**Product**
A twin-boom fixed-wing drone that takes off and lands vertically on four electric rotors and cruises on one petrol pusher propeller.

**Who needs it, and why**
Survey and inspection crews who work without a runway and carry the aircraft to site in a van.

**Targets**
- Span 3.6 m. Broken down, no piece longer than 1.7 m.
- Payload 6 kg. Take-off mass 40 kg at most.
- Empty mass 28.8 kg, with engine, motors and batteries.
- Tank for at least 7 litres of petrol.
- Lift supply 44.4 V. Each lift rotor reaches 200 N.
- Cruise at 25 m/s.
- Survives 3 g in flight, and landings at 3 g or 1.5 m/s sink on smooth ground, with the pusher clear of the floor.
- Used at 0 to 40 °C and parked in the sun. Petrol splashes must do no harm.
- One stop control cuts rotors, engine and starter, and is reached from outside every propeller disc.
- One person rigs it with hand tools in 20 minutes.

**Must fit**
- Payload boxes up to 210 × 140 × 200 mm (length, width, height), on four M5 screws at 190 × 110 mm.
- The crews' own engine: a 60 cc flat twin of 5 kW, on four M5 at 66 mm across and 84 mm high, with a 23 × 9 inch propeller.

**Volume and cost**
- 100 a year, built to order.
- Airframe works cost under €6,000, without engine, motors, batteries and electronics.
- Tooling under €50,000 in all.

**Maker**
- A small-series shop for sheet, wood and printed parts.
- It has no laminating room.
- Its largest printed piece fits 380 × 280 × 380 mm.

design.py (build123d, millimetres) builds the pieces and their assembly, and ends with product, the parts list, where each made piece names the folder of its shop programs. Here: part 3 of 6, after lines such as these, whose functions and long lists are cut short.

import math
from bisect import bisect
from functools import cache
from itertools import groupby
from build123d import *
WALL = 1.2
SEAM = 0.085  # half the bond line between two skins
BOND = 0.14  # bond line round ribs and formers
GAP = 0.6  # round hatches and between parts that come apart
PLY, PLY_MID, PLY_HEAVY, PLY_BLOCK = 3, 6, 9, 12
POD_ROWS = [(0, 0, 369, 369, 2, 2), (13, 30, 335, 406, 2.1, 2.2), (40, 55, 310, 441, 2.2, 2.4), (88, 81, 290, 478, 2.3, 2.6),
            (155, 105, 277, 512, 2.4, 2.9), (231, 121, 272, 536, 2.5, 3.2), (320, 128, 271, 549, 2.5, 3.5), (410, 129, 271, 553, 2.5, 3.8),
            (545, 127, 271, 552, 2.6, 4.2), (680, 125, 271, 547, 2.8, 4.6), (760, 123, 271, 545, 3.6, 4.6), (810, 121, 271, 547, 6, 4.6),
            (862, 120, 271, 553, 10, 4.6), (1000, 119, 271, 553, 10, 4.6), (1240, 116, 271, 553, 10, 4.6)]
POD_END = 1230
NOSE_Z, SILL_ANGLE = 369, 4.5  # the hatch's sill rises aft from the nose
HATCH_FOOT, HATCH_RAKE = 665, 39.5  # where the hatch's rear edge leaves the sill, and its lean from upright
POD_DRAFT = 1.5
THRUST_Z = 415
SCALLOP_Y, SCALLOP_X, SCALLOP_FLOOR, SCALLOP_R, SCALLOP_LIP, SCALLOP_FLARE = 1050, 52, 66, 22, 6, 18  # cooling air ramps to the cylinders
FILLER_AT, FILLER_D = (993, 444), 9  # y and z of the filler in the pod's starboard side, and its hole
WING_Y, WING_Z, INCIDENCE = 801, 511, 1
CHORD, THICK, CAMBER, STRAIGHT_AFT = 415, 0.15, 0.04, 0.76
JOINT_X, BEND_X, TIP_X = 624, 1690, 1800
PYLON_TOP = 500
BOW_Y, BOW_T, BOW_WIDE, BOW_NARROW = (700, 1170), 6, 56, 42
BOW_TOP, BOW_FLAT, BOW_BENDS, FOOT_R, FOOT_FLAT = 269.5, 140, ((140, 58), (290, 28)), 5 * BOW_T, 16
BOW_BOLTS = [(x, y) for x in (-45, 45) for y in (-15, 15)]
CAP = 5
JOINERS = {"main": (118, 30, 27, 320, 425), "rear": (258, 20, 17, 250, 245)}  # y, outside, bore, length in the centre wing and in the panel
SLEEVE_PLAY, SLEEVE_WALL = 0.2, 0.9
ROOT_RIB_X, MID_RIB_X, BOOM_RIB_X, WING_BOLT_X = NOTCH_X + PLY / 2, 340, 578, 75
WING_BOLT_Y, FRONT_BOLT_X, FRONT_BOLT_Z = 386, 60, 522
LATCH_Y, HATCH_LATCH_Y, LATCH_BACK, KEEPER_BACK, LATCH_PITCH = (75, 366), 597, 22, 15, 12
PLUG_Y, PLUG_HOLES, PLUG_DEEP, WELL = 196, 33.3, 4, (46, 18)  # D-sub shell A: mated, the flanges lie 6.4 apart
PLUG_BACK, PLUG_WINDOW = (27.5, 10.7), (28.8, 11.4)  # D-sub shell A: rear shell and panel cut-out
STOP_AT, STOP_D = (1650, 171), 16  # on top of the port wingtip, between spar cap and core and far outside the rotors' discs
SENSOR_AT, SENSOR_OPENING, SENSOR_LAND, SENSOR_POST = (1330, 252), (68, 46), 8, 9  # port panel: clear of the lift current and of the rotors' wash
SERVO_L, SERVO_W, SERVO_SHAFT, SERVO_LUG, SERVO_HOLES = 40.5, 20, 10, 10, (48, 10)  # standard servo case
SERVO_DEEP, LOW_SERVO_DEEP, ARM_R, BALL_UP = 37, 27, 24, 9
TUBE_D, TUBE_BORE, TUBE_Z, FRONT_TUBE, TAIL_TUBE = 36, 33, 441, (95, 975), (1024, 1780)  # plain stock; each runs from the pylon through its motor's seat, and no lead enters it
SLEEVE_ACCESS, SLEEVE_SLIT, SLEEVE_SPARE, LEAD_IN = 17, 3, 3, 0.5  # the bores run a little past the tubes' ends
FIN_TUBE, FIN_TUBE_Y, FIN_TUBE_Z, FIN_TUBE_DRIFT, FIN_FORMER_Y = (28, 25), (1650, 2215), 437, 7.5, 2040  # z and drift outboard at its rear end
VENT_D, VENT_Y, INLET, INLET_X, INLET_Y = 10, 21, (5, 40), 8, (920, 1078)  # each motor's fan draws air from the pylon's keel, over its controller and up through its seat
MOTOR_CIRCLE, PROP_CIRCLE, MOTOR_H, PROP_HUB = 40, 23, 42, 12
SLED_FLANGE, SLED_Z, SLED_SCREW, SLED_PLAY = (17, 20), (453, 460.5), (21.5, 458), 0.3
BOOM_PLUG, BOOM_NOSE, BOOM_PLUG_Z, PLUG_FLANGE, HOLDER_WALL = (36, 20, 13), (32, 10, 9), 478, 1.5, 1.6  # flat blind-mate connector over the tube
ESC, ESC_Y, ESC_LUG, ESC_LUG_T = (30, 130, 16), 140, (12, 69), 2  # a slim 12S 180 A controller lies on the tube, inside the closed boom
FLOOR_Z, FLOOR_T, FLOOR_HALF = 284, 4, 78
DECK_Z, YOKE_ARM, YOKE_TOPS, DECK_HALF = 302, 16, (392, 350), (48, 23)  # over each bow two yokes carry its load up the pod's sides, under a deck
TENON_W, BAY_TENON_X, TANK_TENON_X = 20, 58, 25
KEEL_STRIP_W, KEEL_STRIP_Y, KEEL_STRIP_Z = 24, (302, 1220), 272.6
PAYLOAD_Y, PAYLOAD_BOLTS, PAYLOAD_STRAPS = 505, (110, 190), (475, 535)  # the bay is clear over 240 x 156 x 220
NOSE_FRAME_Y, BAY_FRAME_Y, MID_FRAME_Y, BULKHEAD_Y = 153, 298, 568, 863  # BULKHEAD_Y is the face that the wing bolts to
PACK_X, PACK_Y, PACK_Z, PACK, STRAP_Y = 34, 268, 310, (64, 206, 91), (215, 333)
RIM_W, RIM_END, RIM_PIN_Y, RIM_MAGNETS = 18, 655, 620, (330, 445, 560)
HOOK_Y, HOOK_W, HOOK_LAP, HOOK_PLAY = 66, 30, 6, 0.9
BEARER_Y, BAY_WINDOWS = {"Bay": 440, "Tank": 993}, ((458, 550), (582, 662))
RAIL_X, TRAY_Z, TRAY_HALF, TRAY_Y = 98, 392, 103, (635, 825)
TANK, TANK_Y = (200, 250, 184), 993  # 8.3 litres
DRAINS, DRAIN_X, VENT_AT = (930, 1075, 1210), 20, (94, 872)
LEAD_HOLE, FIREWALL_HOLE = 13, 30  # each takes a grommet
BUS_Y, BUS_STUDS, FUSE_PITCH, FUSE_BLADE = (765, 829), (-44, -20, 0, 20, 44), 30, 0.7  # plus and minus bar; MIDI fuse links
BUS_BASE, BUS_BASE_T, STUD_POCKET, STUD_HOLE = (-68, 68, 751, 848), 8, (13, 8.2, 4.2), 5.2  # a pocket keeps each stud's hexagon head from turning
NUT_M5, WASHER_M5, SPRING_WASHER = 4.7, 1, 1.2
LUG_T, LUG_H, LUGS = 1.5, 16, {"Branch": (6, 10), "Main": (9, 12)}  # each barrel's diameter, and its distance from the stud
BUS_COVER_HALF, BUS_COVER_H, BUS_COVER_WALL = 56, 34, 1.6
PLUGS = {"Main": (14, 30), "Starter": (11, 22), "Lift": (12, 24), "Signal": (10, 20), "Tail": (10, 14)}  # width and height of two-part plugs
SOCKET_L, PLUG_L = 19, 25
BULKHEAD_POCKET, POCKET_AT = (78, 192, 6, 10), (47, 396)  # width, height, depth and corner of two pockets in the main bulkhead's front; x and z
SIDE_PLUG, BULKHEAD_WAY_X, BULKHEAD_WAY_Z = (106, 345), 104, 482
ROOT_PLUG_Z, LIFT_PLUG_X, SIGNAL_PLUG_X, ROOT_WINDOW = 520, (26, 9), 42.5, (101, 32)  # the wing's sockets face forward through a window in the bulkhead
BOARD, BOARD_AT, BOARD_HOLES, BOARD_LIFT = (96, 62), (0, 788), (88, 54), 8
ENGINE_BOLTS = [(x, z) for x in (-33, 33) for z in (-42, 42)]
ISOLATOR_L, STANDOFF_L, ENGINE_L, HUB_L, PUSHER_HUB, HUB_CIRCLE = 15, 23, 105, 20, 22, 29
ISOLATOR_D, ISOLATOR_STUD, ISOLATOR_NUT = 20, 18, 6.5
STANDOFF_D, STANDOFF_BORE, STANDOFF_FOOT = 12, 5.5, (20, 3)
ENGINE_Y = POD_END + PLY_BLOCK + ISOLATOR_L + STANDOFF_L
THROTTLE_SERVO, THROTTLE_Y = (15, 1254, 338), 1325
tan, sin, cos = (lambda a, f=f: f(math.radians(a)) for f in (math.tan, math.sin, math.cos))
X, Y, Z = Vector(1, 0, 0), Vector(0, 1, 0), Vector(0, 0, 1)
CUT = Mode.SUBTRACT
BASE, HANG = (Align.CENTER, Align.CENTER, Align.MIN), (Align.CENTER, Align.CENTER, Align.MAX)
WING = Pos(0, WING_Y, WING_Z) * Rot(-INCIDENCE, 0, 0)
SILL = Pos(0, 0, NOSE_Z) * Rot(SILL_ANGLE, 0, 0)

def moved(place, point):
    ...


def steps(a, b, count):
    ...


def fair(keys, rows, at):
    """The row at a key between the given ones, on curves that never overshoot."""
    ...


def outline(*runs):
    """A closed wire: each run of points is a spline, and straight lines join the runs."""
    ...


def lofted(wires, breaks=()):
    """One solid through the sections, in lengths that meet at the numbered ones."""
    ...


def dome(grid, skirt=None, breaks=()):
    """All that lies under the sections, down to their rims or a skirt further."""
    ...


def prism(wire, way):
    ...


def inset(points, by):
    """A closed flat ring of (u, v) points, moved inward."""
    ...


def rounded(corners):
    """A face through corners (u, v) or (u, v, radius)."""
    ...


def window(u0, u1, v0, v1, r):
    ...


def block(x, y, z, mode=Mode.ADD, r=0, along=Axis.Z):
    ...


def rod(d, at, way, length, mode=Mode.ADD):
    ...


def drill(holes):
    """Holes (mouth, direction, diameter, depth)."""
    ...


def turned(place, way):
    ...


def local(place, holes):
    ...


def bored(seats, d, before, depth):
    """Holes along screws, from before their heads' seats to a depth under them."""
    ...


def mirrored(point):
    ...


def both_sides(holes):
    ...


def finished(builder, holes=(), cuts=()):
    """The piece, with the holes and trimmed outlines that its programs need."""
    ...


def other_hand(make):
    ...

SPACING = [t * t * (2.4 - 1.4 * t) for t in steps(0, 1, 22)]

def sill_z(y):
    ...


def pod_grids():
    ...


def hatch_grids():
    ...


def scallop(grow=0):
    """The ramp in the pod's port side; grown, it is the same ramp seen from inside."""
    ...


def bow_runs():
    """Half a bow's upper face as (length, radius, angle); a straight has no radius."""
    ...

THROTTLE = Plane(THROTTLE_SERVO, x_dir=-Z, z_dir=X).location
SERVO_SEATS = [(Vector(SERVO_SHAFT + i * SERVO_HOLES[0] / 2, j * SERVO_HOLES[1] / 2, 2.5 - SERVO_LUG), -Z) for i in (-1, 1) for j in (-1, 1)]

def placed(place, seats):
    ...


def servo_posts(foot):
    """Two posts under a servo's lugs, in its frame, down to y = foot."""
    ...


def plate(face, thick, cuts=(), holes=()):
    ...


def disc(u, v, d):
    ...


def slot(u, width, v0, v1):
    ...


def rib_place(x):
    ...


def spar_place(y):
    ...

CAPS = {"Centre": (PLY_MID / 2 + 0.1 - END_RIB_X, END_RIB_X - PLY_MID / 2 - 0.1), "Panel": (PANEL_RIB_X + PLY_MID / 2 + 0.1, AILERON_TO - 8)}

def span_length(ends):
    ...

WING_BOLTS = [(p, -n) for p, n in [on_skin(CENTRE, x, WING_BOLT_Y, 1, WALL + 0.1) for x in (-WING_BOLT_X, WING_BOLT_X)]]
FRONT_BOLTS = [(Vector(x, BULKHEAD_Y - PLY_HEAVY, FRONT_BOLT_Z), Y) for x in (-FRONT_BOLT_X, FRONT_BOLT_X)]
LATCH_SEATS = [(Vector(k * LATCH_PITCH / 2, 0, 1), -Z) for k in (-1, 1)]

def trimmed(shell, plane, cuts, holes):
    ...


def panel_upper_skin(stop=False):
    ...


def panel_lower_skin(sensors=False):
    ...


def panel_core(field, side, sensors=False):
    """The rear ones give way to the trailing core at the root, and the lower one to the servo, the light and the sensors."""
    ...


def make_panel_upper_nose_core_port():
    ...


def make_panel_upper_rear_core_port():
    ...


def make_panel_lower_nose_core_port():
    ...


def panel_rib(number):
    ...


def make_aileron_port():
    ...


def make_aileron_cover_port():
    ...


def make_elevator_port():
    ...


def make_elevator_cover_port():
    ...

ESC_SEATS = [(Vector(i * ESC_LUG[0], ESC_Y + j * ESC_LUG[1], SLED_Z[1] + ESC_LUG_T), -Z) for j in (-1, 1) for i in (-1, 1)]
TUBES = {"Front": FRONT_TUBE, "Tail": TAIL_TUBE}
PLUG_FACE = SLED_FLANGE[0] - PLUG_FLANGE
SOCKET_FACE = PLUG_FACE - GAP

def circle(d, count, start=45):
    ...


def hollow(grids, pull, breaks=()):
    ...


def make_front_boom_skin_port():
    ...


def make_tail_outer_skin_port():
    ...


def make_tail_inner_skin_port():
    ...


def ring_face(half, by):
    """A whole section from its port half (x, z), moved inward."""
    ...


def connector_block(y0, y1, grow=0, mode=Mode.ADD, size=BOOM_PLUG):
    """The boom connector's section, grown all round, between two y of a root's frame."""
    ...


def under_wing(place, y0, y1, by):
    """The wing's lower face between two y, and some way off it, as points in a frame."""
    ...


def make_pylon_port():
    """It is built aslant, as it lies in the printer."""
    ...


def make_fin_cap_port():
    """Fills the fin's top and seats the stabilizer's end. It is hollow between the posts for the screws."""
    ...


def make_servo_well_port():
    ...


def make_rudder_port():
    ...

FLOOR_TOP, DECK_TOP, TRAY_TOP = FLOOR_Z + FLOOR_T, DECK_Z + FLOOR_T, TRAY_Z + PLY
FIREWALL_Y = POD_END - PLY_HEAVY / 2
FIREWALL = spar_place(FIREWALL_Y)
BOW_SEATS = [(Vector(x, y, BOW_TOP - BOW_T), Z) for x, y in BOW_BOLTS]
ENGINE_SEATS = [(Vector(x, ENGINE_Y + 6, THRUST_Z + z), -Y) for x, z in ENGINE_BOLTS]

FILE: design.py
BRACKET_SEATS = [(Vector(THROTTLE_SERVO[0] + x, POD_END + 3, THROTTLE_SERVO[2] - SERVO_SHAFT), -Y) for x in (-44, 4)]
TRAY_SEATS = [(Vector(k * RAIL_X, y, TRAY_TOP), -Z) for k in (-1, 1) for y in (TRAY_Y[0] + 10, TRAY_Y[0] + 45)]
BUS_SEATS = [(Vector(k * 62, sum(BUS_BASE[2:]) / 2, FLOOR_TOP + BUS_BASE_T + 2), -Z) for k in (-1, 1)]
REST_SEATS = [(Vector(k * WING_BOLT_X, POD_END, 488), -Y) for k in (-1, 1)]
PAYLOAD_NUTS = [(Vector(i * PAYLOAD_BOLTS[0] / 2, PAYLOAD_Y + j * PAYLOAD_BOLTS[1] / 2, FLOOR_Z), Z) for i in (-1, 1) for j in (-1, 1)]
BOARD_SEATS = [(Vector(BOARD_AT[0] + i * BOARD_HOLES[0] / 2, BOARD_AT[1] + j * BOARD_HOLES[1] / 2, TRAY_TOP + BOARD_LIFT + 1.6), -Z) for i in (-1, 1) for j in (-1, 1)]
FIREWALL_WAYS = {"starter": (-62, 468), "throttle": (44, 298), "ignition": (-98, 345)}
FIREWALL_BACK = Plane((0, POD_END, 0), x_dir=-X, z_dir=Y).location
SOCKETS = {"Main": [SIDE_PLUG], "Starter": [(-SIDE_PLUG[0], SIDE_PLUG[1])], "Lift": [(k * x, ROOT_PLUG_Z) for k in (-1, 1) for x in LIFT_PLUG_X],
           "Signal": [(k * SIGNAL_PLUG_X, ROOT_PLUG_Z) for k in (-1, 1)]}  # x and z: two in the mid frame, six in the wing's front web

# Boxed units: centre x and y, the z they stand on, and their size; each has a lug at both ends of its length
UNITS = {"Autopilot": (0, 700, TRAY_TOP, (45, 95, 17)), "Radio": (62, 715, TRAY_TOP, (36, 56, 14)), "Satellite receiver": (-66, 672, TRAY_TOP, (44, 44, 14)),
         "Regulator": (76, 790, TRAY_TOP, (40, 36, 20)), "Regulator fuse": (33, 720, TRAY_TOP, (16, 30, 14)), "Payload socket": (62, 655, TRAY_TOP, (24, 14, 12)),
         "Reserve regulator": (-76, 790, TRAY_TOP, (40, 36, 20)), "Reserve fuse": (-62, 732, TRAY_TOP, (16, 30, 14)), "Reserve sensor": (-84, 732, TRAY_TOP, (18, 30, 12)),
         "Power sensor": (66, 700, DECK_TOP, (22, 56, 18)), "Main fuse": (23, 700, DECK_TOP, (26, 72, 24)), "Contactor": (-14, 700, DECK_TOP, (44, 66, 26)),
         "Starter switch": (-69, 700, DECK_TOP, (30, 52, 16)), "Starter fuse": (-82, 235, PACK_Z, (24, 50, 20)),
         "Ignition": (62, 325, 0, (44, 66, 26)),  # on the firewall's back
         "Compass": (21, 0, SENSOR_POST, (20, 24, 8)), "Airspeed sensor": (-21, 0, SENSOR_POST, (18, 24, 10))}  # on the sensor cover
STARTER_PACK, STARTER_PACK_Y = (36, 106, 26), 128  # it lies across the nose
ANTENNA, TRAY_WAY = (9, 80), (33, 666)


def unit_seats(name):
    x, y, z, size = UNITS[name]
    return [(Vector(x, y + k * (size[1] / 2 + 4), z + 2), -Z) for k in (-1, 1)]


def on_pod(y, z):
    """A point on the port side's outside, and the outward normal there."""
    def across(y, z):
        _, half, keel, crown, above, below = fair([math.sqrt(r[0]) for r in POD_ROWS], POD_ROWS, math.sqrt(y))
        high, power = (crown - sill_z(y), above) if z > sill_z(y) else (sill_z(y) - keel, below)
        up = abs(z - sill_z(y))
        return SEAM + (half - tan(POD_DRAFT) * up) * (1 - (up / (high - tan(POD_DRAFT) * half)) ** power) ** (1 / power)
    return Vector(across(y, z), y, z), Vector(2, across(y - 1, z) - across(y + 1, z), across(y, z - 1) - across(y, z + 1)).normalized()


def hatch_latch_places():
    """Latch body on the pod and keeper on the hatch, to starboard."""
    (p, n), (q, m) = ([mirrored(v) for v in on_pod(HATCH_LATCH_Y, sill_z(HATCH_LATCH_Y) + dz)] for dz in (-LATCH_BACK, KEEPER_BACK))
    return Plane(p + n * 0.1, x_dir=Z - n * n.Z, z_dir=n).location, Plane(q + m * 0.1, x_dir=m.cross(Z), z_dir=m).location


def side_place(at, side):
    """A frame on the pod's side, with z outward."""
    p, n = (v if side > 0 else mirrored(v) for v in on_pod(*at))
    return Plane(p + n * 0.05, x_dir=Y - n * n.Y, z_dir=n).location


def side_hole(at, side, d):
    return bored(placed(side_place(at, side), [(Vector(), -Z)]), d, 1, 4 + d / 2)


def socket_windows(*kinds):
    return [slot(x, wide + 0.2, z - high / 2 - 0.1, z + high / 2 + 0.1) for kind in kinds for wide, high in [PLUGS[kind]] for x, z in SOCKETS[kind]]


def mortises(*places):
    """For the tenons of a floor; the bonding epoxy fills their round ends."""
    return [Pos(k * x, FLOOR_Z + FLOOR_T / 2) * SlotCenterToCenter(TENON_W + 0.2, FLOOR_T + 0.2).face() for x in places for k in (-1, 1)]


def rail_slots(wider=0):
    return [slot(k * (RAIL_X - wider / 2), PLY_HEAVY + 0.2 + wider, TRAY_Z - 18.1, TRAY_Z + 0.1) for k in (-1, 1)]


def keel_notch():
    return slot(0, KEEL_STRIP_W + 0.4, 0, KEEL_STRIP_Z + WALL + 0.1)


@cache
def make_keel_strip():
    return plate(slot(0, KEEL_STRIP_W, *KEEL_STRIP_Y), WALL)


def hatch_edge(z):
    return HATCH_FOOT + (z - sill_z(HATCH_FOOT)) * tan(HATCH_RAKE)


def pod_cuts():
    drop, top = GAP / 2, 575
    hatch = [(-15, sill_z(0) - 15 * tan(SILL_ANGLE) - drop), (HATCH_FOOT + drop, sill_z(HATCH_FOOT) - drop, 3.2), (hatch_edge(top) + drop, top), (-15, top)]
    line = [(p.Y, p.Z) for p in under_wing(Location(), BULKHEAD_Y, WING_Y + CHORD - 3, 0.4)]
    saddle = [(BULKHEAD_Y, top), (BULKHEAD_Y, line[0][1], 1.1), *line[1:], (POD_END + 15, line[-1][1]), (POD_END + 15, top)]
    return [hatch, saddle]


def scalloped(grid, skirt, grow):
    body = dome(grid, -X * skirt) - scallop(grow)
    side = max(body.faces(), key=lambda face: face.area)
    lips = [e for e in side.edges() if abs(e.center().Z - THRUST_Z) < SCALLOP_FLOOR and SCALLOP_Y - 20 < e.center().Y < POD_END]
    return body.fillet(SCALLOP_LIP - grow, lips)


@cache
def pod_shell():
    inner, outer = pod_grids()
    with BuildPart() as part:
        add(scalloped(outer, 2, 0) - scalloped(inner, 4, WALL))
        split(bisect_by=Plane.YZ.offset(SEAM))
        split(bisect_by=Plane((0, POD_END, 0), z_dir=-Y))
    holes = [hole for y in BOW_Y for hole in bored(placed(Pos(0, y), BOW_SEATS[2:]), 5.5, -4, 15)]
    holes += [(Vector(DRAIN_X, y, BOW_TOP), Z, 6, 8) for y in DRAINS]
    return trimmed(part.part, Plane.YZ, pod_cuts(), holes)


@cache
def make_pod_skin_port():
    holes = [(Vector(*VENT_AT, BOW_TOP + 8), Z, 6.5, 28)]
    with BuildPart() as part:
        add(pod_shell())
        drill(holes)
    return finished(part, pod_shell().holes + holes, pod_shell().cuts)


@cache
def make_pod_skin_starboard():
    holes = bored(placed(hatch_latch_places()[0], LATCH_SEATS), 2.5, 1, 4) + side_hole(FILLER_AT, -1, FILLER_D)
    with BuildPart() as part:
        add(pod_shell().mirror(Plane.YZ))
        drill(holes)
    return finished(part, both_sides(pod_shell().holes)[len(pod_shell().holes):] + holes, pod_shell().cuts)


@cache
def make_hatch():
    """In the sill's frame."""
    back = lambda z: moved(SILL.inverse(), (0, hatch_edge(z) - GAP, z))
    cut = [(back(z).Y, back(z).Z) for z in (400, 570)] + [(back(570).Y + 40, back(570).Z), (back(570).Y + 40, back(400).Z)]
    with BuildPart() as part:
        add(hollow(hatch_grids(), turned(SILL.inverse(), Z)))
        split(bisect_by=Plane.XY.offset(GAP / 2))
    return trimmed(part.part, Plane.YZ, [cut], local(SILL, bored(placed(hatch_latch_places()[1], LATCH_SEATS), 2.5, 1, 4)))


@cache
def pod_room():
    return max(dome(pod_grids()[0]).faces(), key=lambda face: face.area)


def pod_section(y):
    """The inside of the port skin at y as (x, z), from crown to keel."""
    edge = max(pod_room().intersect(Plane.XZ.offset(-y)).edges(), key=lambda e: e.length)
    points = [(p.X, p.Z) for p in (edge @ t for t in steps(0, 1, 56))]
    points = points if points[0][1] > points[-1][1] else points[::-1]
    return [(0, points[0][1]), *points[1:-1], (0, points[-1][1])]


def frame_face(y, thick, top=None):
    front, back = (ring_face(pod_section(y + k * thick / 2), BOND) for k in (-1, 1))
    face = min(front, back, key=lambda f: f.area)
    return (face & slot(0, 400, 0, top)).faces()[0] if top else face


def under_rim(y, thick):
    return sill_z(y - thick / 2) - GAP / 2 - PLY_MID - 0.1


@cache
def make_nose_frame():
    return plate(frame_face(NOSE_FRAME_Y, PLY_MID, under_rim(NOSE_FRAME_Y, PLY_MID)), PLY_MID, [rounded([(-70, PACK_Z - FLOOR_T), (70, PACK_Z - FLOOR_T), (84, 400), (-84, 400)])])


@cache
def make_bay_frame():
    cuts = [rounded([(-74, PACK_Z - FLOOR_T), (74, PACK_Z - FLOOR_T), (104, 345, 20), (104, 420), (-104, 420), (-104, 345, 20)]), rounded(window(-45, 45, 290, 299, 4)), *mortises(BAY_TENON_X)]
    return plate(frame_face(BAY_FRAME_Y, PLY_MID, under_rim(BAY_FRAME_Y, PLY_MID)), PLY_MID, cuts)


@cache
def make_mid_frame():
    cut = rounded([(-FLOOR_HALF - 1, FLOOR_Z), (FLOOR_HALF + 1, FLOOR_Z), (92, 310, 10), (92, 450), (-92, 450), (-92, 310, 10)])
    return plate(frame_face(MID_FRAME_Y, PLY_MID, under_rim(MID_FRAME_Y, PLY_MID)), PLY_MID, [cut, keel_notch(), *rail_slots(5), *socket_windows("Main", "Starter")])


@cache
def make_main_bulkhead():
    """Shuts the tank's bay off from the electrics: the wing's web, tenons and sealed grommets close all its holes."""
    wide, high = (size / 2 for size in ROOT_WINDOW)
    cuts = [rounded(window(-wide, wide, ROOT_PLUG_Z - high, ROOT_PLUG_Z + high, 4)), *(disc(k * BULKHEAD_WAY_X, BULKHEAD_WAY_Z, LEAD_HOLE) for k in (-1, 1)),
            *(disc(at.X, at.Z, 6.6) for at, _ in FRONT_BOLTS), *mortises(BAY_TENON_X, TANK_TENON_X), *rail_slots(), keel_notch()]
    face = ring_face(pod_section(BULKHEAD_Y), BOND) & ring_face(pod_section(BULKHEAD_Y - PLY_HEAVY), BOND + 0.02)
    blank, (wide, high, deep, r) = plate(face.faces()[0], PLY_HEAVY, cuts), BULKHEAD_POCKET
    with BuildPart() as part:
        add(blank)
        with BuildSketch(Plane.XY.offset(PLY_HEAVY / 2)):
            with Locations(*((k * POCKET_AT[0], POCKET_AT[1]) for k in (-1, 1))):
                RectangleRounded(wide, high, r)
        extrude(amount=-deep, mode=CUT)
    part.part.blank = blank.blank
    return finished(part)


def engine_holes(d):
    return [disc(0, THRUST_Z, FIREWALL_HOLE), *(disc(at.X, at.Z, d) for at, _ in ENGINE_SEATS)]


@cache
def make_firewall():
    waist = (FIREWALL.inverse() * scallop(WALL + BOND)).intersect(Plane.XY.offset(-PLY_HEAVY / 2)).faces()[0].moved(Pos(0, 0, PLY_HEAVY / 2))
    face = (frame_face(FIREWALL_Y, PLY_HEAVY, PYLON_TOP + 1) - waist - waist.mirror(Plane.YZ)).faces()[0]
    lips = [v for v in face.vertices() if abs(v.X) > SCALLOP_X + 20 and abs(v.Y - THRUST_Z) < SCALLOP_FLOOR]
    cuts = [*engine_holes(6.5), *(disc(x, z, LEAD_HOLE) for x, z in FIREWALL_WAYS.values()), *mortises(TANK_TENON_X)]
    holes = bored(BRACKET_SEATS, 2.1, -3, 12) + bored(placed(FIREWALL_BACK, unit_seats("Ignition")), 2.1, -2, 11) + bored(REST_SEATS, 3.2, 0, PLY_HEAVY)
    return plate(face.fillet_2d(SCALLOP_LIP + 1, lips), PLY_HEAVY, cuts, local(FIREWALL, holes))


@cache
def make_engine_pad():
    return plate(rounded(window(-48, 48, THRUST_Z - 55, THRUST_Z + 55, 6)), PLY_BLOCK, engine_holes(10)[:1], local(spar_place(POD_END + PLY_BLOCK / 2), bored(ENGINE_SEATS, 5.5, -44, 56)))


def under_floor(y, thick, half):
    """The belly's section below a floor, with a tenon up into it."""
    return ((frame_face(y, thick, FLOOR_Z) & slot(0, 2 * half, 0, 500)) + slot(0, TENON_W, FLOOR_Z - 1, FLOOR_TOP - 0.2)).faces()[0]


def gear_frame(y):
    return plate(under_floor(y, 2 * BOW_BOLTS[1][1] + PLY_BLOCK, 65), PLY_BLOCK, [keel_notch()], [(Vector(x, FLOOR_Z, 0), -Y, 5.5, 14) for x in (-45, 45)])


def bearer(name):
    """Halves the span of a floor."""
    return plate(under_floor(BEARER_Y[name], PLY_MID, FLOOR_HALF), PLY_MID, [keel_notch()])


@cache
def make_bay_bearer():
    return bearer("Bay")


@cache
def make_tank_bearer():
    return bearer("Tank")


@cache
def make_front_gear_frame():
    return gear_frame(BOW_Y[0])


@cache
def make_rear_gear_frame():
    return gear_frame(BOW_Y[1])


def gear_yoke(number, way):
    """Stands on the floor over a gear frame, with the bow's bolts through it, and runs up both sides of the pod."""
    y, top = BOW_Y[number] + way * BOW_BOLTS[1][1], YOKE_TOPS[number]
    x = round(on_pod(y, top)[0].X - WALL - YOKE_ARM)
    half = [(FLOOR_HALF, DECK_Z), (x - 10, DECK_Z + 8, 20), (x, DECK_Z + 38, 20), (x, top + 5)]
    room = rounded([(-u, *rest) for u, *rest in half[::-1]] + half)
    face = frame_face(y, PLY_BLOCK, top) - slot(0, 2 * FLOOR_HALF + 0.4, 0, FLOOR_TOP) - slot(0, 400, 0, FLOOR_Z + 1)
    return plate(face.faces()[0], PLY_BLOCK, [room], [(Vector(u, DECK_Z, 0), -Y, 5.5, DECK_Z - FLOOR_TOP + 3) for u, v in BOW_BOLTS if v > 0])


@cache
def make_front_gear_yoke_a():
    return gear_yoke(0, -1)


@cache
def make_front_gear_yoke_b():
    return gear_yoke(0, 1)


@cache
def make_rear_gear_yoke_a():
    return gear_yoke(1, -1)


@cache
def make_rear_gear_yoke_b():
    return gear_yoke(1, 1)


def deck_nuts():
    """Where units are screwed to the front deck, as seats on its underside."""
    return [(Vector(at.X, at.Y, DECK_Z), Z) for name, unit in UNITS.items() if unit[2] == DECK_TOP for at, _ in unit_seats(name)]


def deck(number, half, cuts=()):
    """Ties a pair of yokes together and holds the nuts of the bow's bolts."""
    y, long = BOW_Y[number], DECK_HALF[number]
    return plate(rounded(window(-half, half, y - long, y + long, 4)), FLOOR_T, [*(disc(u, y + v, 6.5) for u, v in BOW_BOLTS), *cuts])


@cache
def make_front_gear_deck():
    return deck(0, FLOOR_HALF, [disc(at.X, at.Y, 4.5) for at, _ in deck_nuts()])


@cache
def make_rear_gear_deck():
    return deck(1, BOW_BOLTS[-1][0] + 12)


def gear_pad(y):
    """Fills the wedge between the bow and the round belly."""
    with BuildPart() as part:
        block((-60, 60), (-BOW_WIDE / 2, BOW_WIDE / 2), (BOW_TOP, FLOOR_Z), r=5)
        extrude(Plane.XZ * ring_face(pod_section(y), -WALL - SEAM), BOW_WIDE, both=True, mode=CUT)
        drill(bored(BOW_SEATS, 5.5, 0, 20))
    return part.part


@cache
def make_front_gear_pad():
    return gear_pad(BOW_Y[0])


@cache
def make_rear_gear_pad():
    return gear_pad(BOW_Y[1])


def bow_width(run):
    """The blank's width at a length from its middle."""
    return BOW_WIDE + (BOW_NARROW - BOW_WIDE) * min(max((run - BOW_FLAT) / bow_taper(), 0), 1)


def bow_taper():
    return sum(length + math.radians(angle) * (r - BOW_T / 2) for length, r, angle in bow_runs()[1:5])


@cache
def make_landing_bow():
    """Its cut edges are broken by hand before the paint."""
    at, angle, run, stations = Vector(0, 0, BOW_TOP - BOW_T / 2), 0, 0, []
    for length, r, turn in bow_runs():
        count, radius, span = 6 if turn else 1, r - math.copysign(BOW_T / 2, turn), []
        for k in range(count + 1):
            up, half = Vector(sin(angle), 0, cos(angle)) * BOW_T / 2, Y * bow_width(run) / 2
            span.append(Wire.make_polygon([at + up + half, at + up - half, at - up - half, at - up + half]))
            if k < count:
                chord = 2 * radius * sin(abs(turn) / count / 2) if turn else length
                at += Vector(cos(angle + turn / count / 2), 0, -sin(angle + turn / count / 2)) * chord
                angle, run = angle + turn / count, run + (math.radians(abs(turn)) * radius / count if turn else length)
        stations += span[bool(stations):]
    with BuildPart() as part:
        add(lofted(stations, (1, 7, 8, 14, 15, 21)))
        mirror(about=Plane.YZ)
        drill(holes := bored(BOW_SEATS, 5.5, 0, BOW_T))
    return finished(part, holes)


def floor(name, y0, y1, bow, tenon_x, tenons, cuts):
    """Tenons at both ends enter the frames there; the gear frames and the bearer enter it from below."""
    face = slot(0, 2 * FLOOR_HALF, y0 + 0.1, y1 - 0.1) + [slot(k * tenon_x, TENON_W, y0 - tenons[0] + 0.1, y1 + tenons[1] - 0.1) for k in (-1, 1)]
    under = [(BEARER_Y[name], PLY_MID), *((bow + k * BOW_BOLTS[1][1], PLY_BLOCK) for k in (-1, 1))]
    bolts = [disc(x, bow + y, 5.5) for x, y in BOW_BOLTS]
    return plate(face.faces()[0], FLOOR_T, bolts + cuts + [slot(0, TENON_W + 0.2, y - thick / 2 - 0.1, y + thick / 2 + 0.1) for y, thick in under])


@cache
def make_bay_floor():
    """The payload is bolted to four M5 nuts, or strapped through the slots."""
    cuts = [*(disc(at.X, at.Y, 6.5) for at, _ in PAYLOAD_NUTS), *(slot(k * PAYLOAD_BOLTS[0] / 2, FLOOR_T, y - 13, y + 13) for k in (-1, 1) for y in PAYLOAD_STRAPS),
            *(disc(at.X, at.Y, 4.5) for at, _ in BUS_SEATS),
            rounded(window(-55, 55, 320, 375, 15)), *(rounded(window(-36, 36, y0, y1, 15)) for y0, y1 in BAY_WINDOWS)]
    return floor("Bay", BAY_FRAME_Y + PLY_MID / 2, BULKHEAD_Y - PLY_HEAVY, BOW_Y[0], BAY_TENON_X, (PLY_MID, PLY_HEAVY), cuts)


@cache
def make_tank_floor():
    cuts = [rounded(window(-45, 45, y - 36, y + 36, 12)) for y in (TANK_Y - 68, TANK_Y + 68)]
    return floor("Tank", BULKHEAD_Y, POD_END - PLY_HEAVY, BOW_Y[1], TANK_TENON_X, (PLY_HEAVY, PLY_HEAVY), cuts)


@cache
def make_pack_tray():
    """A tongue in the nose takes the starter pack, and a ledge to starboard its fuse."""
    half, gap, tip, end = PACK_X + PACK[0] / 2, PACK_X - PACK[0] / 2, STARTER_PACK_Y - STARTER_PACK[0] / 2, PACK_Y + PACK[1] / 2 + 4
    x, y, _, (wide, long, _) = UNITS["Starter fuse"]
    ledge = [(-half, y + long / 2 + 12), (x - wide / 2, y + long / 2 + 12, 6), (x - wide / 2, y - long / 2 - 12, 6), (-half, y - long / 2 - 12)]
    face = rounded([(-54, tip, 4), (54, tip, 4), (half, NOSE_FRAME_Y - 8), (half, end, 6), (-half, end, 6), *ledge, (-half, NOSE_FRAME_Y - 8)])
    cuts = [rounded(window(k * PACK_X - 18, k * PACK_X + 18, PACK_Y - 35, PACK_Y + 15, 10)) for k in (-1, 1)] + [slot(0, 2 * gap, v - 11, v + 11) for v in STRAP_Y]
    cuts += [slot(0, 22, tip + STARTER_PACK[0], tip + STARTER_PACK[0] + FLOOR_T), *(slot(-half - 1, FLOOR_T, v - 11, v + 11) for v in STRAP_Y[:1])]
    return plate(face, FLOOR_T, cuts + [disc(at.X, at.Y, 3.4) for at, _ in unit_seats("Starter fuse")])


@cache
def make_tray_rail():
    """Slides through the mid frame into the bulkhead."""
    y0, y1 = MID_FRAME_Y - PLY_MID / 2, BULKHEAD_Y - 0.1
    return plate(slot((y0 + y1) / 2, y1 - y0, TRAY_Z - 18, TRAY_Z), PLY_HEAVY, [], local(rib_place(RAIL_X), bored(TRAY_SEATS[2:], 2.1, -PLY, 14)))


@cache
def make_avionics_tray():
    seats = [seat for name, unit in UNITS.items() if unit[2] == TRAY_TOP for seat in unit_seats(name)]
    ways = [rounded(window(k * TRAY_WAY[0] - 7.5, k * TRAY_WAY[0] + 7.5, TRAY_WAY[1] - 20, TRAY_WAY[1] + 20, 5)) for k in (-1, 1)]
    cuts = [disc(at.X, at.Y, 3.4) for at, _ in TRAY_SEATS + BOARD_SEATS + seats] + [*ways, rounded(window(-30, 30, 770, 806, 10))]
    return plate(rounded(window(-TRAY_HALF, TRAY_HALF, *TRAY_Y, 6)), PLY, cuts)


def rim_line(by):
    """Both halves of the sill's inside in its own frame, from the port rear round the nose to the starboard rear, moved inward."""
    half = [(p.X, p.Y) for p in (row[0] for row in hatch_grids()[0]) if 3 < p.Y < RIM_END - 20]
    half = [(0, WALL + 0.15), *half[1:], (on_pod(RIM_END, sill_z(RIM_END))[0].X - SEAM - WALL, RIM_END)]
    return inset([(half[-1][0], RIM_END + 30), *half[::-1], *((-x, y) for x, y in half[1:]), (-half[-1][0], RIM_END + 30)], by)[1:-1]


def rim_spot(y, side):
    return side * (on_pod(y * cos(SILL_ANGLE), sill_z(y * cos(SILL_ANGLE)))[0].X - WALL - RIM_W / 2), y


def rim(pin_hole, play, lean):
    """Toward the nose the skin leans in over the rim's thickness."""
    outside = [(x - lean * max(1 - y / 300, 0) * x / max(abs(x), 20), y + 1.2 * max(1 - y / 60, 0)) for x, y in rim_line(play)]
    inside = [(on_pod(y, sill_z(y))[0].X - WALL - RIM_W - 600 / y, y) for y in steps(75, RIM_END, 12)]
    inside = [(-x, y) for x, y in inside[::-1]], inside
    cuts = [slot(0, HOOK_W + 0.6, HOOK_Y, 90), *(disc(*rim_spot(RIM_PIN_Y, k), pin_hole) for k in (-1, 1)), *(disc(*rim_spot(y, 1), 10.2) for y in RIM_MAGNETS)]
    return plate(Face(outline(outside, *inside)), PLY_MID, cuts)


@cache
def make_sill_rim():
    return rim(5.1, BOND, 0)


@cache
def make_hatch_rim():
    return rim(5.5, BOND + 0.1, 0.4)


@cache
def make_hatch_hook():
    """Reaches under the sill at the nose. The two pins keep it there until the latch is opened and the hatch's rear is lifted."""
    top, lip, back, tip = GAP / 2 + PLY_MID + 0.1, -GAP / 2 - PLY_MID - HOOK_PLAY, HOOK_Y + 6, HOOK_Y - HOOK_LAP
    with BuildPart() as part:
        with BuildSketch(Plane.YZ):
            Polygon((HOOK_Y - 24, top), (HOOK_Y + 0.5, top), (HOOK_Y + 0.5, lip), (tip + 1.5, lip), (tip, lip - 1.5), (tip, lip - 4), (back, lip - 4), (back, top + 4),
                    (HOOK_Y - 24, top + 2), align=None)
        extrude(amount=HOOK_W / 2, both=True)
    return part.part


REST_Y = WING_Y + WING_BOLT_Y


@cache
def make_wing_rest():
    """Spans the pod under the wing's trailing edge and takes the two rear bolts; two arms tie it to the firewall."""
    line = [(150, p.Y, p.Z) for p in under_wing(Location(), REST_Y - 18, REST_Y + 12, 0.1)[::2]]
    with BuildPart() as part:
        add(prism(outline(line, [(150, line[-1][1], 480)], [(150, line[0][1], 480)]), -X * 300))
        extrude(Plane.XZ.offset(-REST_Y) * ring_face(pod_section(REST_Y + 12), BOND), 40, both=True, mode=Mode.INTERSECT)
        for x0, x1 in ((-108, -88), (-62, -2), (2, 62), (88, 108)):
            block((x0, x1), (REST_Y - 15, REST_Y + 9), (470, 496), CUT, 3)
        for at, _ in REST_SEATS:
            block((at.X - 8, at.X + 8), (REST_Y + 10, POD_END - PLY_HEAVY), (480, 496))
        drill(bored(placed(WING, WING_BOLTS), 7, 0, 45) + bored(REST_SEATS, 2.4, 0, 22))
    return part.part


def standoff_profile():
    """Radius and height, from the engine's end to the foot."""
    r, foot, high = STANDOFF_D / 2, STANDOFF_FOOT[0] / 2, STANDOFF_FOOT[1]
    return [(r - 0.5, STANDOFF_L), (r, STANDOFF_L - 0.5), (r, high + foot - r), (foot, high), (foot, 0)]


@cache
def make_standoff():
    with BuildPart() as part:
        with BuildSketch(Plane.XZ):
            Polygon((STANDOFF_BORE / 2, STANDOFF_L), (STANDOFF_BORE / 2, 0), *standoff_profile()[::-1], align=None)
        revolve(axis=Axis.Z)
    return part.part


@cache
def make_throttle_bracket():
    foot = POD_END - THROTTLE_SERVO[1]
    with BuildPart() as part:
        block((THROTTLE_SERVO[0] - 49, THROTTLE_SERVO[0] + 9), (POD_END, POD_END + 3), (THROTTLE_SERVO[2] - 39, THROTTLE_SERVO[2] + 19), r=4, along=Axis.Y)
        add(THROTTLE * Rot(0, 0, 180) * Pos(-2 * SERVO_SHAFT, 0, 0) * servo_posts(-foot - 1))
        drill(bored(BRACKET_SEATS, 3.2, 0, 3))
    return part.part


BASE_TOP, FUSE_Y = FLOOR_TOP + BUS_BASE_T, BUS_Y[0] + FUSE_PITCH
BAR_TOP = BASE_TOP + NUT_M5 + WASHER_M5 + PLY
FUSED = [(x, FUSE_Y) for x in BUS_STUDS if x]
STUDS = [(x, y) for y in BUS_Y for x in BUS_STUDS] + FUSED


def stud_layers(x, y):
    """Whether a fuse's blade lies on a stud, and which lug."""
    return x != 0 and y < BUS_Y[1], "Main" if x == 0 else "Branch" if y > BUS_Y[0] else None


@cache
def make_bus_base():
    """Heat-proof laminate. It only carries the studs: each contact is clamped between two nuts, through metal alone."""
    long, wide, deep = STUD_POCKET
    with BuildPart() as part:
        with BuildSketch(Plane.XY.offset(FLOOR_TOP)):
            add(rounded(window(*BUS_BASE, 3)))
        extrude(amount=BUS_BASE_T)
        with BuildSketch(Plane.XY.offset(FLOOR_TOP)):
            with Locations(*STUDS):
                SlotOverall(long, wide)
        extrude(amount=deep, mode=CUT)
        drill([((x, y, BASE_TOP), -Z, STUD_HOLE, BUS_BASE_T) for x, y in STUDS] + bored(BUS_SEATS, 3.2, 0, BUS_BASE_T + 2))
    return part.part


@cache
def make_bus_cover():
    """Slots of the leads' width let it go on over them, and a fence parts plus from minus."""
    (*span, y0, y1), top, wall = BUS_BASE, FLOOR_TOP + BUS_COVER_H, BUS_COVER_WALL
    fence = (FUSE_Y + BUS_Y[1]) / 2
    with BuildPart() as part:
        block((-BUS_COVER_HALF, BUS_COVER_HALF), (y0, y1), (BASE_TOP, top), r=3)
        block(span, [BUS_SEATS[0][0].Y + k * 6 for k in (-1, 1)], (BASE_TOP, BASE_TOP + 2), r=3)
        for ys in ((y0 + wall, fence - wall / 2), (fence + wall / 2, y1 - wall)):
            block((wall - BUS_COVER_HALF, BUS_COVER_HALF - wall), ys, (BASE_TOP, top - wall), CUT, 1.4)
        for x, y in FUSED:
            block((x - 3.5, x + 3.5), (y + LUGS["Branch"][1] - 4, y1 + 5), (top - 4, top), CUT, 3)
        for ys in ((y0 - 5, BUS_Y[0] + LUGS["Main"][1] + 5.5), (BUS_Y[1] + LUGS["Main"][1] - 5.5, y1 + 5)):
            block((-5, 5), ys, (top - 4, top), CUT, 4)
        drill(bored(BUS_SEATS, 3.2, 0, 2))
    return part.part


@cache
def make_fuse_spacer():
    """Brings a fuse's far end level with the bar."""
    return plate(disc(0, 0, 12), PLY, [disc(0, 0, 5.5)])


@cache
def make_bus_bar():
    """60 mm2 of copper."""
    return plate(rounded(window(-52, 52, -10, 10, 3)), PLY, [disc(x, 0, 5.5) for x in BUS_STUDS])


@cache
def make_distribution_board():
    with BuildPart() as part:
        with BuildSketch():
            Rectangle(*BOARD)
            with GridLocations(*BOARD_HOLES, 2, 2):
                Circle(1.6, mode=CUT)
        extrude(amount=1.6)
    return part.part


# ---------------------------------------------------------------- Tapering ribs and mirrored pieces
@cache
def make_panel_upper_skin_starboard():
    return other_hand(panel_upper_skin)


@cache
def make_panel_lower_skin_starboard():
    return other_hand(panel_lower_skin)


@cache
def make_panel_upper_nose_core_starboard():
    return other_hand(make_panel_upper_nose_core_port)


@cache
def make_panel_upper_rear_core_starboard():
    return other_hand(make_panel_upper_rear_core_port)


@cache
def make_panel_lower_nose_core_starboard():
    return other_hand(make_panel_lower_nose_core_port)


@cache
def make_panel_lower_rear_core_starboard():
    return other_hand(lambda: panel_core("rear", -1))


@cache
def make_front_boom_skin_starboard():
    return other_hand(make_front_boom_skin_port)


@cache
def make_tail_outer_skin_starboard():
    return other_hand(make_tail_outer_skin_port)


@cache
def make_tail_inner_skin_starboard():
    return other_hand(make_tail_inner_skin_port)


@cache
def make_aileron_starboard():
    return other_hand(make_aileron_port)


@cache
def make_elevator_starboard():
    return other_hand(make_elevator_port)


@cache
def make_rudder_starboard():
    return other_hand(make_rudder_port)


@cache
def make_aileron_cover_starboard():
    return other_hand(make_aileron_cover_port)


@cache
def make_elevator_cover_starboard():
    return other_hand(make_elevator_cover_port)


@cache
def make_fin_cap_starboard():
    return other_hand(make_fin_cap_port)


@cache
def make_pylon_starboard():
    return other_hand(make_pylon_port)


@cache
def make_servo_well_starboard():
    return other_hand(make_servo_well_port)


@cache
def make_panel_rib_a():
    return panel_rib(1)


@cache
def make_panel_rib_b():
    return panel_rib(2)


@cache
def make_panel_rib_c():
    return panel_rib(3)


@cache
def make_panel_rib_d():
    return panel_rib(4)


@cache
def make_panel_rib_e():
    return panel_rib(5)


# ---------------------------------------------------------------- Bought units
def tube(d, bore, length):
    with BuildPart() as part:
        with BuildSketch():
            Circle(d / 2)
            Circle(bore / 2, mode=CUT)
        extrude(amount=length)
    return part.part


def spar_cap(wing):
    with BuildPart() as part:
        Box(CAPS[wing][1] - CAPS[wing][0], CAP, CAP)
    return part.part


def carbon_rod(d, ends):
    with BuildPart() as part:
        rod(d, (0, 0, 0), Y, span_length(ends))
    return part.part


def boom_tube(end):
    return tube(TUBE_D, TUBE_BORE, TUBES[end][1] - TUBES[end][0])


def tube_place(end):
    return Pos(0, TUBES[end][0], TUBE_Z) * Rot(-90, 0, 0)

def fin_tube():
    """Plain stock, cut to length; its ends are broken by hand."""
    with BuildPart() as part:
        add(tube(*FIN_TUBE, FIN_TUBE_Y[1] - FIN_TUBE_Y[0]))
        chamfer(part.edges().filter_by(lambda e: e.length > 3.1 * FIN_TUBE[0]), LEAD_IN)
    return part.part


def sleeve(name):
    d = JOINERS[name][1] + SLEEVE_PLAY
    return tube(d + 2 * SLEEVE_WALL, d, 2 * JOINT_X - GAP)


def joiner(name):
    """Plain stock, cut to length; its ends are broken by hand."""
    _, d, bore, inboard, outboard = JOINERS[name]
    with BuildPart() as part:
        add(tube(d, bore, inboard + outboard))
        chamfer(part.edges().filter_by(lambda e: e.length > 3.1 * d), 0.8)
    return part.part


@cache
def make_lift_stator():
    """Vented base, bearing tube and twelve wound teeth."""
    with BuildPart() as part:
        rod(56, (0, 0, 0), Z, 7)
        rod(30, (0, 0, 0), Z, 33)
        with BuildSketch(Plane.XY.offset(12)):
            Circle(25)
            with PolarLocations(31, 12):
                RectangleRounded(16, 11, 2)
        extrude(amount=20)
        drill([((x, y, 0), Z, 4, 6.5) for x, y in circle(MOTOR_CIRCLE, 4)] + [((0, 0, 3), Z, 12.06, 30), *(((0, k * VENT_Y, 0), Z, VENT_D, 7) for k in (-1, 1))])
    return part.part


@cache
def make_lift_rotor():
    """Magnet bell on its shaft, with the propeller's pilot."""
    with BuildPart() as part:
        with BuildSketch(Plane.XZ):
            Polygon((0, 3.5), (6, 3.5), (6, 33.1), (17, 33.1), (17, 35), (40, 35), (40, 10), (46, 10), (46, 35), (42, 38), (19, 39), (17, MOTOR_H), (5, MOTOR_H),
                    (5, MOTOR_H + PROP_HUB + 2), (4, MOTOR_H + PROP_HUB + 3), (0, MOTOR_H + PROP_HUB + 3), align=None)
        revolve(axis=Axis.Z)
        drill([((x, y, 34), Z, 15, 8) for x, y in circle(60, 8)] + [((x, y, MOTOR_H), -Z, 4, 7.5) for x, y in circle(PROP_CIRCLE, 4)])
    return part.part


def propeller(radius, pitch, wide, hub, hand, holes):
    """Two blades along y, on a hub that stands on z = 0. It pulls toward +z; a right hand (1) turns anticlockwise, seen from there."""
    root = hub[0] / 2

    def section(share, chord, thick):
        r = root + (radius - root) * share
        angle = hand * min(math.degrees(math.atan(pitch / (2 * math.pi * r))), 2 + 170 * share)
        place = Pos(0, r, hub[1] / 2 - 0.3 * thick * wide * (1 - share) ** 8) * Rot(0, angle, 0)
        face = lambda side: [moved(place, (hand * (s - 0.45) * chord * wide, 0, thick * wide * (side * math.sqrt(s) * (1 - s) * 1.3 + s * (1 - s)) + side * 0.3)) for s in SPACING[::2]]
        return outline(face(1)[::-1], face(-1))

    shape = [(0, 0.36, 0.13), (0.07, 0.5, 0.12), (0.17, 0.84, 0.11), (0.3, 1, 0.1), (0.46, 0.97, 0.085), (0.62, 0.83, 0.065), (0.8, 0.63, 0.05), (0.92, 0.43, 0.035), (1, 0.16, 0.02)]
    blade = lofted([section(*fair([r[0] for r in shape], shape, s)) for s in steps(0, 1, 12)])
    with BuildPart() as part:
        with BuildSketch():
            Ellipse(root + 1, 1.5 * root)
            Rectangle(3 * root, 2 * root, mode=Mode.INTERSECT)
        extrude(amount=hub[1])
        drill([((0, 0, 0), Z, 10.1, hub[1]), *(((x, y, 0), Z, holes[1], hub[1]) for x, y in circle(holes[0], 4))])
        add([blade, Rot(0, 0, 180) * blade])
    return part.part


@cache
def make_lift_propeller_left():
    return propeller(368, 241, 62, (36, PROP_HUB), -1, (PROP_CIRCLE, 4.3))


@cache
def make_lift_propeller_right():
    return propeller(368, 241, 62, (36, PROP_HUB), 1, (PROP_CIRCLE, 4.3))


@cache
def make_pusher_propeller():
    return propeller(292, 229, 46, (44, PUSHER_HUB), -1, (HUB_CIRCLE, 5.3))


@cache
def make_pusher_plate():
    return plate(disc(0, 0, 44), PLY, [disc(0, 0, 10.2), *(disc(x, y, 5.5) for x, y in circle(HUB_CIRCLE, 4))])


@cache
def make_motor_controller():
    """In a root's frame: an aluminium case with fins along its back, and four lugs."""
    (wide, long, high), foot = ESC, SLED_Z[1]
    with BuildPart() as part:
        with BuildSketch(Plane.XZ.offset(-ESC_Y)):
            add(rounded([(-wide / 2, foot), (wide / 2, foot), (wide / 2, foot + high, 7), (-wide / 2, foot + high, 7)]))
            with Locations(*((x, foot + high) for x in steps(-7, 7, 4))):
                Rectangle(2, 6, mode=CUT)
        extrude(amount=long / 2, both=True)
        for k in (-1, 1):
            block((k * ESC_LUG[0] - 2.8, k * ESC_LUG[0] + 2.8), (ESC_Y - ESC_LUG[1] - 3, ESC_Y + ESC_LUG[1] + 3), (foot, foot + ESC_LUG_T), r=2)
        drill(bored(ESC_SEATS, 2.4, 0, ESC_LUG_T))
    return part.part


@cache
def make_isolator():
    """Rubber bobbin on z = 0, with a stud under it and a nut in its top."""
    with BuildPart() as part:
        Cylinder(ISOLATOR_D / 2, ISOLATOR_L, align=BASE)
        rod(5, (0, 0, 0), -Z, ISOLATOR_STUD)
        rod(5, (0, 0, ISOLATOR_L), -Z, ISOLATOR_NUT, CUT)
    return part.part


@cache
def make_fuel_filler():
    """Fuelling valve with a screw plug and an elbow, bonded in from inside; z = 0 is the skin's outside, and its barb points along x.
    A spring holds its poppet shut until the filling hose's probe is pushed in."""
    r, flange = FILLER_D / 2 - 0.1, -WALL - 0.2
    with BuildPart() as part:
        with BuildSketch(Plane.XZ):
            Polygon((0, 2), (r - 1, 2), (r, 1), (r, flange), (7, flange), (7, -3), (5, -3), (5, -14), (0, -14), align=None)
        revolve(axis=Axis.Z)
        rod(4, (0, 0, -9.5), X, 9)
        drill([((0, 0, -7), -Z, 6, 5.5), ((0, 0, -9.5), X, 2.4, 9)])
    return part.part


@cache
def make_engine():
    """On its back plate, y along the crank: crankcase, two finned cylinders with plugs and silencers, carburettor and starter."""
    mid, low = THROTTLE_Y - ENGINE_Y, THROTTLE_SERVO[2] - THRUST_Z
    with BuildPart() as part:
        block((-42, 42), (0, 6), (-51, 51), r=9, along=Axis.Y)
        with BuildSketch():
            Polygon((0, 0), (30, 0), (30, 74), (19, 84), (17, ENGINE_L - 0.2), (0, ENGINE_L - 0.2), align=None)
        revolve(axis=Axis.Y)
        for k in (-1, 1):
            y = mid + k * 4
            rod(42, (0, y, 0), X * k, 100)
            for x in steps(50, 98, 8):
                rod(64, (k * x, y, 0), X * k, 2)
            rod(16, (k * 100, y, 0), X * k, 26)
            block(sorted((k * 56, k * 80)), (y - 12, y + 12), (-45, -15))
            rod(40, (k * 72, y - 36, -58), Y, 72)
            rod(16, (k * 72, y + 20, -58), -Z, 55)
        block((-17, 17), (mid - 18, mid + 18), (low - 12, -25), r=4)
        rod(24, (0, mid, low - 20), Z, 10)
        rod(5, (-10, mid, low + 16), -Y, 28)
        rod(36, (0, 24, 47), Y, 62)
        rod(11, (0, 80, 43), Y, 30)
        drill([((0, ENGINE_L, 0), -Y, 15.06, 40), ((17, mid, low), -X, 5.06, 14), *(((x, 0, z), Y, 5.3, 6) for x, z in ENGINE_BOLTS)])
    return part.part


@cache
def make_crank_hub():
    """Crank end with the starter's gear; z points aft from the engine's nose."""
    with BuildPart() as part:
        with BuildSketch(Plane.XZ):
            Polygon((0, -39), (7.5, -39), (7.5, 0), (37, 0), (37, 5), (22, 5), (22, HUB_L), (5, HUB_L), (5, HUB_L + PUSHER_HUB + 2), (4, HUB_L + PUSHER_HUB + 3),
                    (0, HUB_L + PUSHER_HUB + 3), align=None)
        revolve(axis=Axis.Z)
        drill([((x, y, HUB_L), -Z, 5, 13) for x, y in circle(HUB_CIRCLE, 4)])
    return part.part


def arm(shaft, sunk):
    with BuildPart() as part:
        with BuildSketch(Plane.XY.offset(BALL_UP - 6.5)):
            Circle(5.5)
            add(rounded([(0, -4.5), (ARM_R + 3.5, -3, 2.5), (ARM_R + 3.5, 3, 2.5), (0, 4.5)]))
            with Locations((ARM_R, 0)):
                Circle(1.5, mode=CUT)
        extrude(amount=3)
        rod(shaft, (0, 0, -sunk), Z, sunk + BALL_UP - 2.5)
    return part.part


@cache
def make_throttle_lever():
    return arm(5, 11)


@cache
def make_servo_arm():
    return arm(5.9, 6)


def servo(deep):
    with BuildPart() as part:
        block((SERVO_SHAFT - SERVO_L / 2, SERVO_SHAFT + SERVO_L / 2), (-SERVO_W / 2, SERVO_W / 2), (-deep, 0), r=1.5)
        block((SERVO_SHAFT - 27, SERVO_SHAFT + 27), (-9, 9), (-SERVO_LUG, 2.5 - SERVO_LUG), r=1.5)
        rod(13, (0, 0, 0), Z, 2.3)
        drill([((0, 0, 2.3), -Z, 5.96, 8.5), *bored(SERVO_SEATS, 2.6, 0, 2.5)])
    return part.part


@cache
def make_servo():
    return servo(SERVO_DEEP)


@cache
def make_low_servo():
    return servo(LOW_SERVO_DEEP)


@cache
def make_link_ball():
    with BuildPart() as part:
        Sphere(3.2)
        rod(4.6, (0, 0, -3.5), Z, 7)
        drill([((0, 0, -3.5), Z, 3.05, 7)])
    return part.part


def pushrod(length, twist=0):
    """M3 rod along x, with a ball socket at each end."""
    with BuildPart() as part:
        rod(3, (10, 0, 0), X, length - 20)
        for place in (Location(), Pos(length, 0, 0) * Rot(twist, 0, 0) * Rot(0, 0, 180)):
            with Locations(place):
                Cylinder(4.8, 3)
                with Locations((11, 0, 0)):
                    Cylinder(2.5, 13, rotation=(0, 90, 0))
                Sphere(3.23, mode=CUT)
    return part.part


@cache
def make_latch():
    """Draw latch: x points to its keeper, and the bail drops behind the keeper's hook."""
    reach = LATCH_BACK + KEEPER_BACK
    with BuildPart() as part:
        with BuildSketch():
            add(rounded([(-19, -2, 1.5), (-2, -8, 12), (18, -8, 2), (18, 8, 2), (-2, 8, 12), (-19, 2, 1.5)]))
        extrude(amount=7)
        extrude(Plane.XZ * rounded([(-20, 2), (-2, 6.2), (12, 6.6), (19, 4.5), (19, 9), (-20, 9)]), 10, both=True, mode=CUT)
        with BuildSketch(Plane.XY.offset(2.6)):
            add(rounded(window(10, reach - 3.4, -5.5, 5.5, 2.5)))
            add(rounded(window(18, reach - 5.55, -3.7, 3.7, 0.6)), mode=CUT)
        extrude(amount=1.8)
        drill(bored(LATCH_SEATS, 2.5, 0, 1) + bored(LATCH_SEATS, 4.8, 8, 0))
    return part.part


@cache
def make_keeper():
    """y points away from the latch."""
    with BuildPart() as part:
        with BuildSketch():
            add(rounded([(-10, -9, 2), (10, -9, 2), (10, 4, 5), (-10, 4, 5)]))
        extrude(amount=1)
        block((-3, 3), (-9, -5.6), (0, 6), r=1)
        drill(bored(LATCH_SEATS, 2.5, 0, 1))
    return part.part


def wing_plug(male):
    """D-sub with 15 contacts: the front of its flange lies on z = 0."""
    with BuildPart() as part:
        block((-19.5, 19.5), (-6.2, 6.2), (-1, 0), r=1)
        block(*((-size / 2, size / 2) for size in PLUG_BACK), (-9, 0), r=2.5)
        if male:
            block((-13.3, 13.3), (-4.9, 4.9), (0, 6), r=2)
            block((-12.6, 12.6), (-4.3, 4.3), (0.2, 7), CUT, 1.6)
        else:
            block((-12.3, 12.3), (-3.9, 3.9), (0, 5.9), r=1.6)
        drill([((k * PLUG_HOLES / 2, 0, 0), -Z, 3, 1) for k in (-1, 1)])
    return part.part


def unit(name):
    _, _, _, (wide, long, high) = UNITS[name]
    with BuildPart() as part:
        block((-wide / 2, wide / 2), (-long / 2, long / 2), (0, high), r=3)
        block((-5, 5), (-long / 2 - 8, long / 2 + 8), (0, 2), r=2)
        if name == "Autopilot":
            block((-19, 19), (-19, 19), (0, high + 16), r=4)
        if name == "Radio":
            rod(ANTENNA[0], (8, -18, high), Z, ANTENNA[1])
        drill([((0, k * (long / 2 + 4), 0), Z, 3.2, 2) for k in (-1, 1)])
    return part.part


def pack(size):
    with BuildPart() as part:
        Box(*size, align=BASE)
        fillet(part.edges().filter_by(Axis.Y), 3)
    return part.part


def strap(wide, high, r):
    """A closed band round a section that stands on z = 0."""
    with BuildPart() as part:
        with BuildSketch(Plane.XZ):
            with Locations((0, high / 2)):
                RectangleRounded(wide + 2.4, high + 2.4, r + 1.2)
                RectangleRounded(wide, high, r, mode=CUT)
        extrude(amount=10, both=True)
    return part.part


@cache
def make_tank_strap():
    half, top = TANK[0] / 2, FLOOR_T + TANK[2]
    inside = rounded([(-FLOOR_HALF - 0.2, 0, 0.5), (FLOOR_HALF + 0.2, 0, 0.5), (half, 20, 22), (half, top, 30), (-half, top, 30), (-half, 20, 22)])
    with BuildPart() as part:
        with BuildSketch(Plane.XZ):
            add(inside)
            offset(amount=1)
            add(inside, mode=CUT)
        extrude(amount=10, both=True)
    return part.part


@cache
def make_fuel_tank():
    """With pick-up, vent and filler nipples in its rear face."""
    with BuildPart() as part:
        Box(*TANK, align=BASE)
        fillet(part.edges(), 30)
        offset(amount=-1.5, mode=CUT)
        for x, z in TANK_NIPPLES:
            rod(6, (x, TANK[1] / 2 - 1, z), Y, 13)
            rod(3, (x, TANK[1] / 2 - 3, z), Y, 16, CUT)
    return part.part


TANK_NIPPLES = ((0, 127), (-25, 150), (25, 150))  # pick-up, filler and vent: inside, the first two have a hose down to the floor and the last a riser


@cache
def make_pitot():
    """With a ring of static holes behind its mouth, and two lines up through its stub."""
    with BuildPart() as part:
        block((-9, 9), (-16, 16), (-2, 0), r=6)
        block((-3, 3), (-9, 9), (-42, 0), r=2.5)
        rod(6, (0, 10, -42), -Y, 150)
        drill([((0, -140, -42), Y, 2, 20), ((-3, -110, -42), X, 1, 6), ((0, -110, -45), Z, 1, 6)])
    return part.part


@cache
def make_navigation_light():
    with BuildPart() as part:
        with BuildSketch(Plane.XZ):
            add(rounded([(0, 8), (5, 8), (5, 0), (8, 0), (8, -4, 3.5), (0, -4)]))
        revolve(axis=Axis.Z)
    return part.part


@cache
def make_stop_button():
    """Its bezel lies on z = 0."""
    with BuildPart() as part:
        with BuildSketch(Plane.XZ):
            add(rounded([(0, -28), (7, -28), (7, -12), (STOP_D / 2, -12), (STOP_D / 2, 0), (10, 0), (10, 2), (7, 2), (7, 5), (12, 5), (12, 9, 3), (0, 9)]))
        revolve(axis=Axis.Z)
    return part.part


def barbs(half, z):
    """Two catches on a plug's narrow sides, which ramp up toward their shoulders at z."""
    for k in (-1, 1):
        extrude(Plane.YZ * rounded([(k * (half - 0.5), z - 3), (k * half, z - 3), (k * (half + 0.55), z), (k * (half - 0.5), z)]), 1.5, both=True)


def barb_windows(half, z):
    block((-1.7, 1.7), (-half, half), (z - 3.2, z + 0.1), CUT)


def socket(kind):
    """Panel half of a keyed plug: its flange lies on z = 0 and its mouth points up."""
    wide, high = PLUGS[kind]
    with BuildPart() as part:
        block((-wide / 2, wide / 2), (-high / 2, high / 2), (-10, SOCKET_L - 10), r=1)
        block((-wide / 2 - 1, wide / 2 + 1), (-high / 2 - 1, high / 2 + 1), (0, 1.5), r=1)
        block((1.2 - wide / 2, wide / 2 - 1.2), (1.2 - high / 2, high / 2 - 1.2), (0, SOCKET_L), CUT, 2)
        barb_windows(high, 6)
    return part.part


def plug(kind):
    """In its socket's frame. Its two catches stand on arms, which are pinched at their pads to free it."""
    wide, high = PLUGS[kind]
    with BuildPart() as part:
        block((1.25 - wide / 2, wide / 2 - 1.25), (1.25 - high / 2, high / 2 - 1.25), (0.5, SOCKET_L - 10), r=2)
        block((-wide / 2, wide / 2), (-high / 2, high / 2), (SOCKET_L - 10, PLUG_L), r=2)
        block((-2.5, 2.5), (-high / 2 - 1, high / 2 + 1), (SOCKET_L - 9, SOCKET_L - 3))
        barbs(high / 2 - 1.25, 6)
        for k in (-1, 1):
            block((-wide, wide), sorted((k * (high / 2 - 3.6), k * (high / 2 - 2.6))), (0, PLUG_L - 3), CUT)
    return part.part


@cache
def make_boom_socket():
    """In a root's frame. Its flange bears on the pylon's holder, and its mouth is flared for the plug's nose."""
    with BuildPart() as part:
        connector_block(SOCKET_FACE - BOOM_PLUG[1], SOCKET_FACE)
        connector_block(SOCKET_FACE - PLUG_FLANGE, SOCKET_FACE, PLUG_FLANGE)
        connector_block(PLUG_FACE - BOOM_NOSE[1] - 1, SOCKET_FACE, 0.2, CUT, BOOM_NOSE)
        chamfer(part.faces().sort_by(Axis.Y)[-1].inner_wires()[0].edges(), 1)
        block((4.2, 5.8), (PLUG_FACE - BOOM_NOSE[1] - 1, SOCKET_FACE - 1), (BOOM_PLUG_Z + BOOM_NOSE[2] / 2 - 1.2, BOOM_PLUG_Z + BOOM_NOSE[2] / 2 + 1))
    return part.part
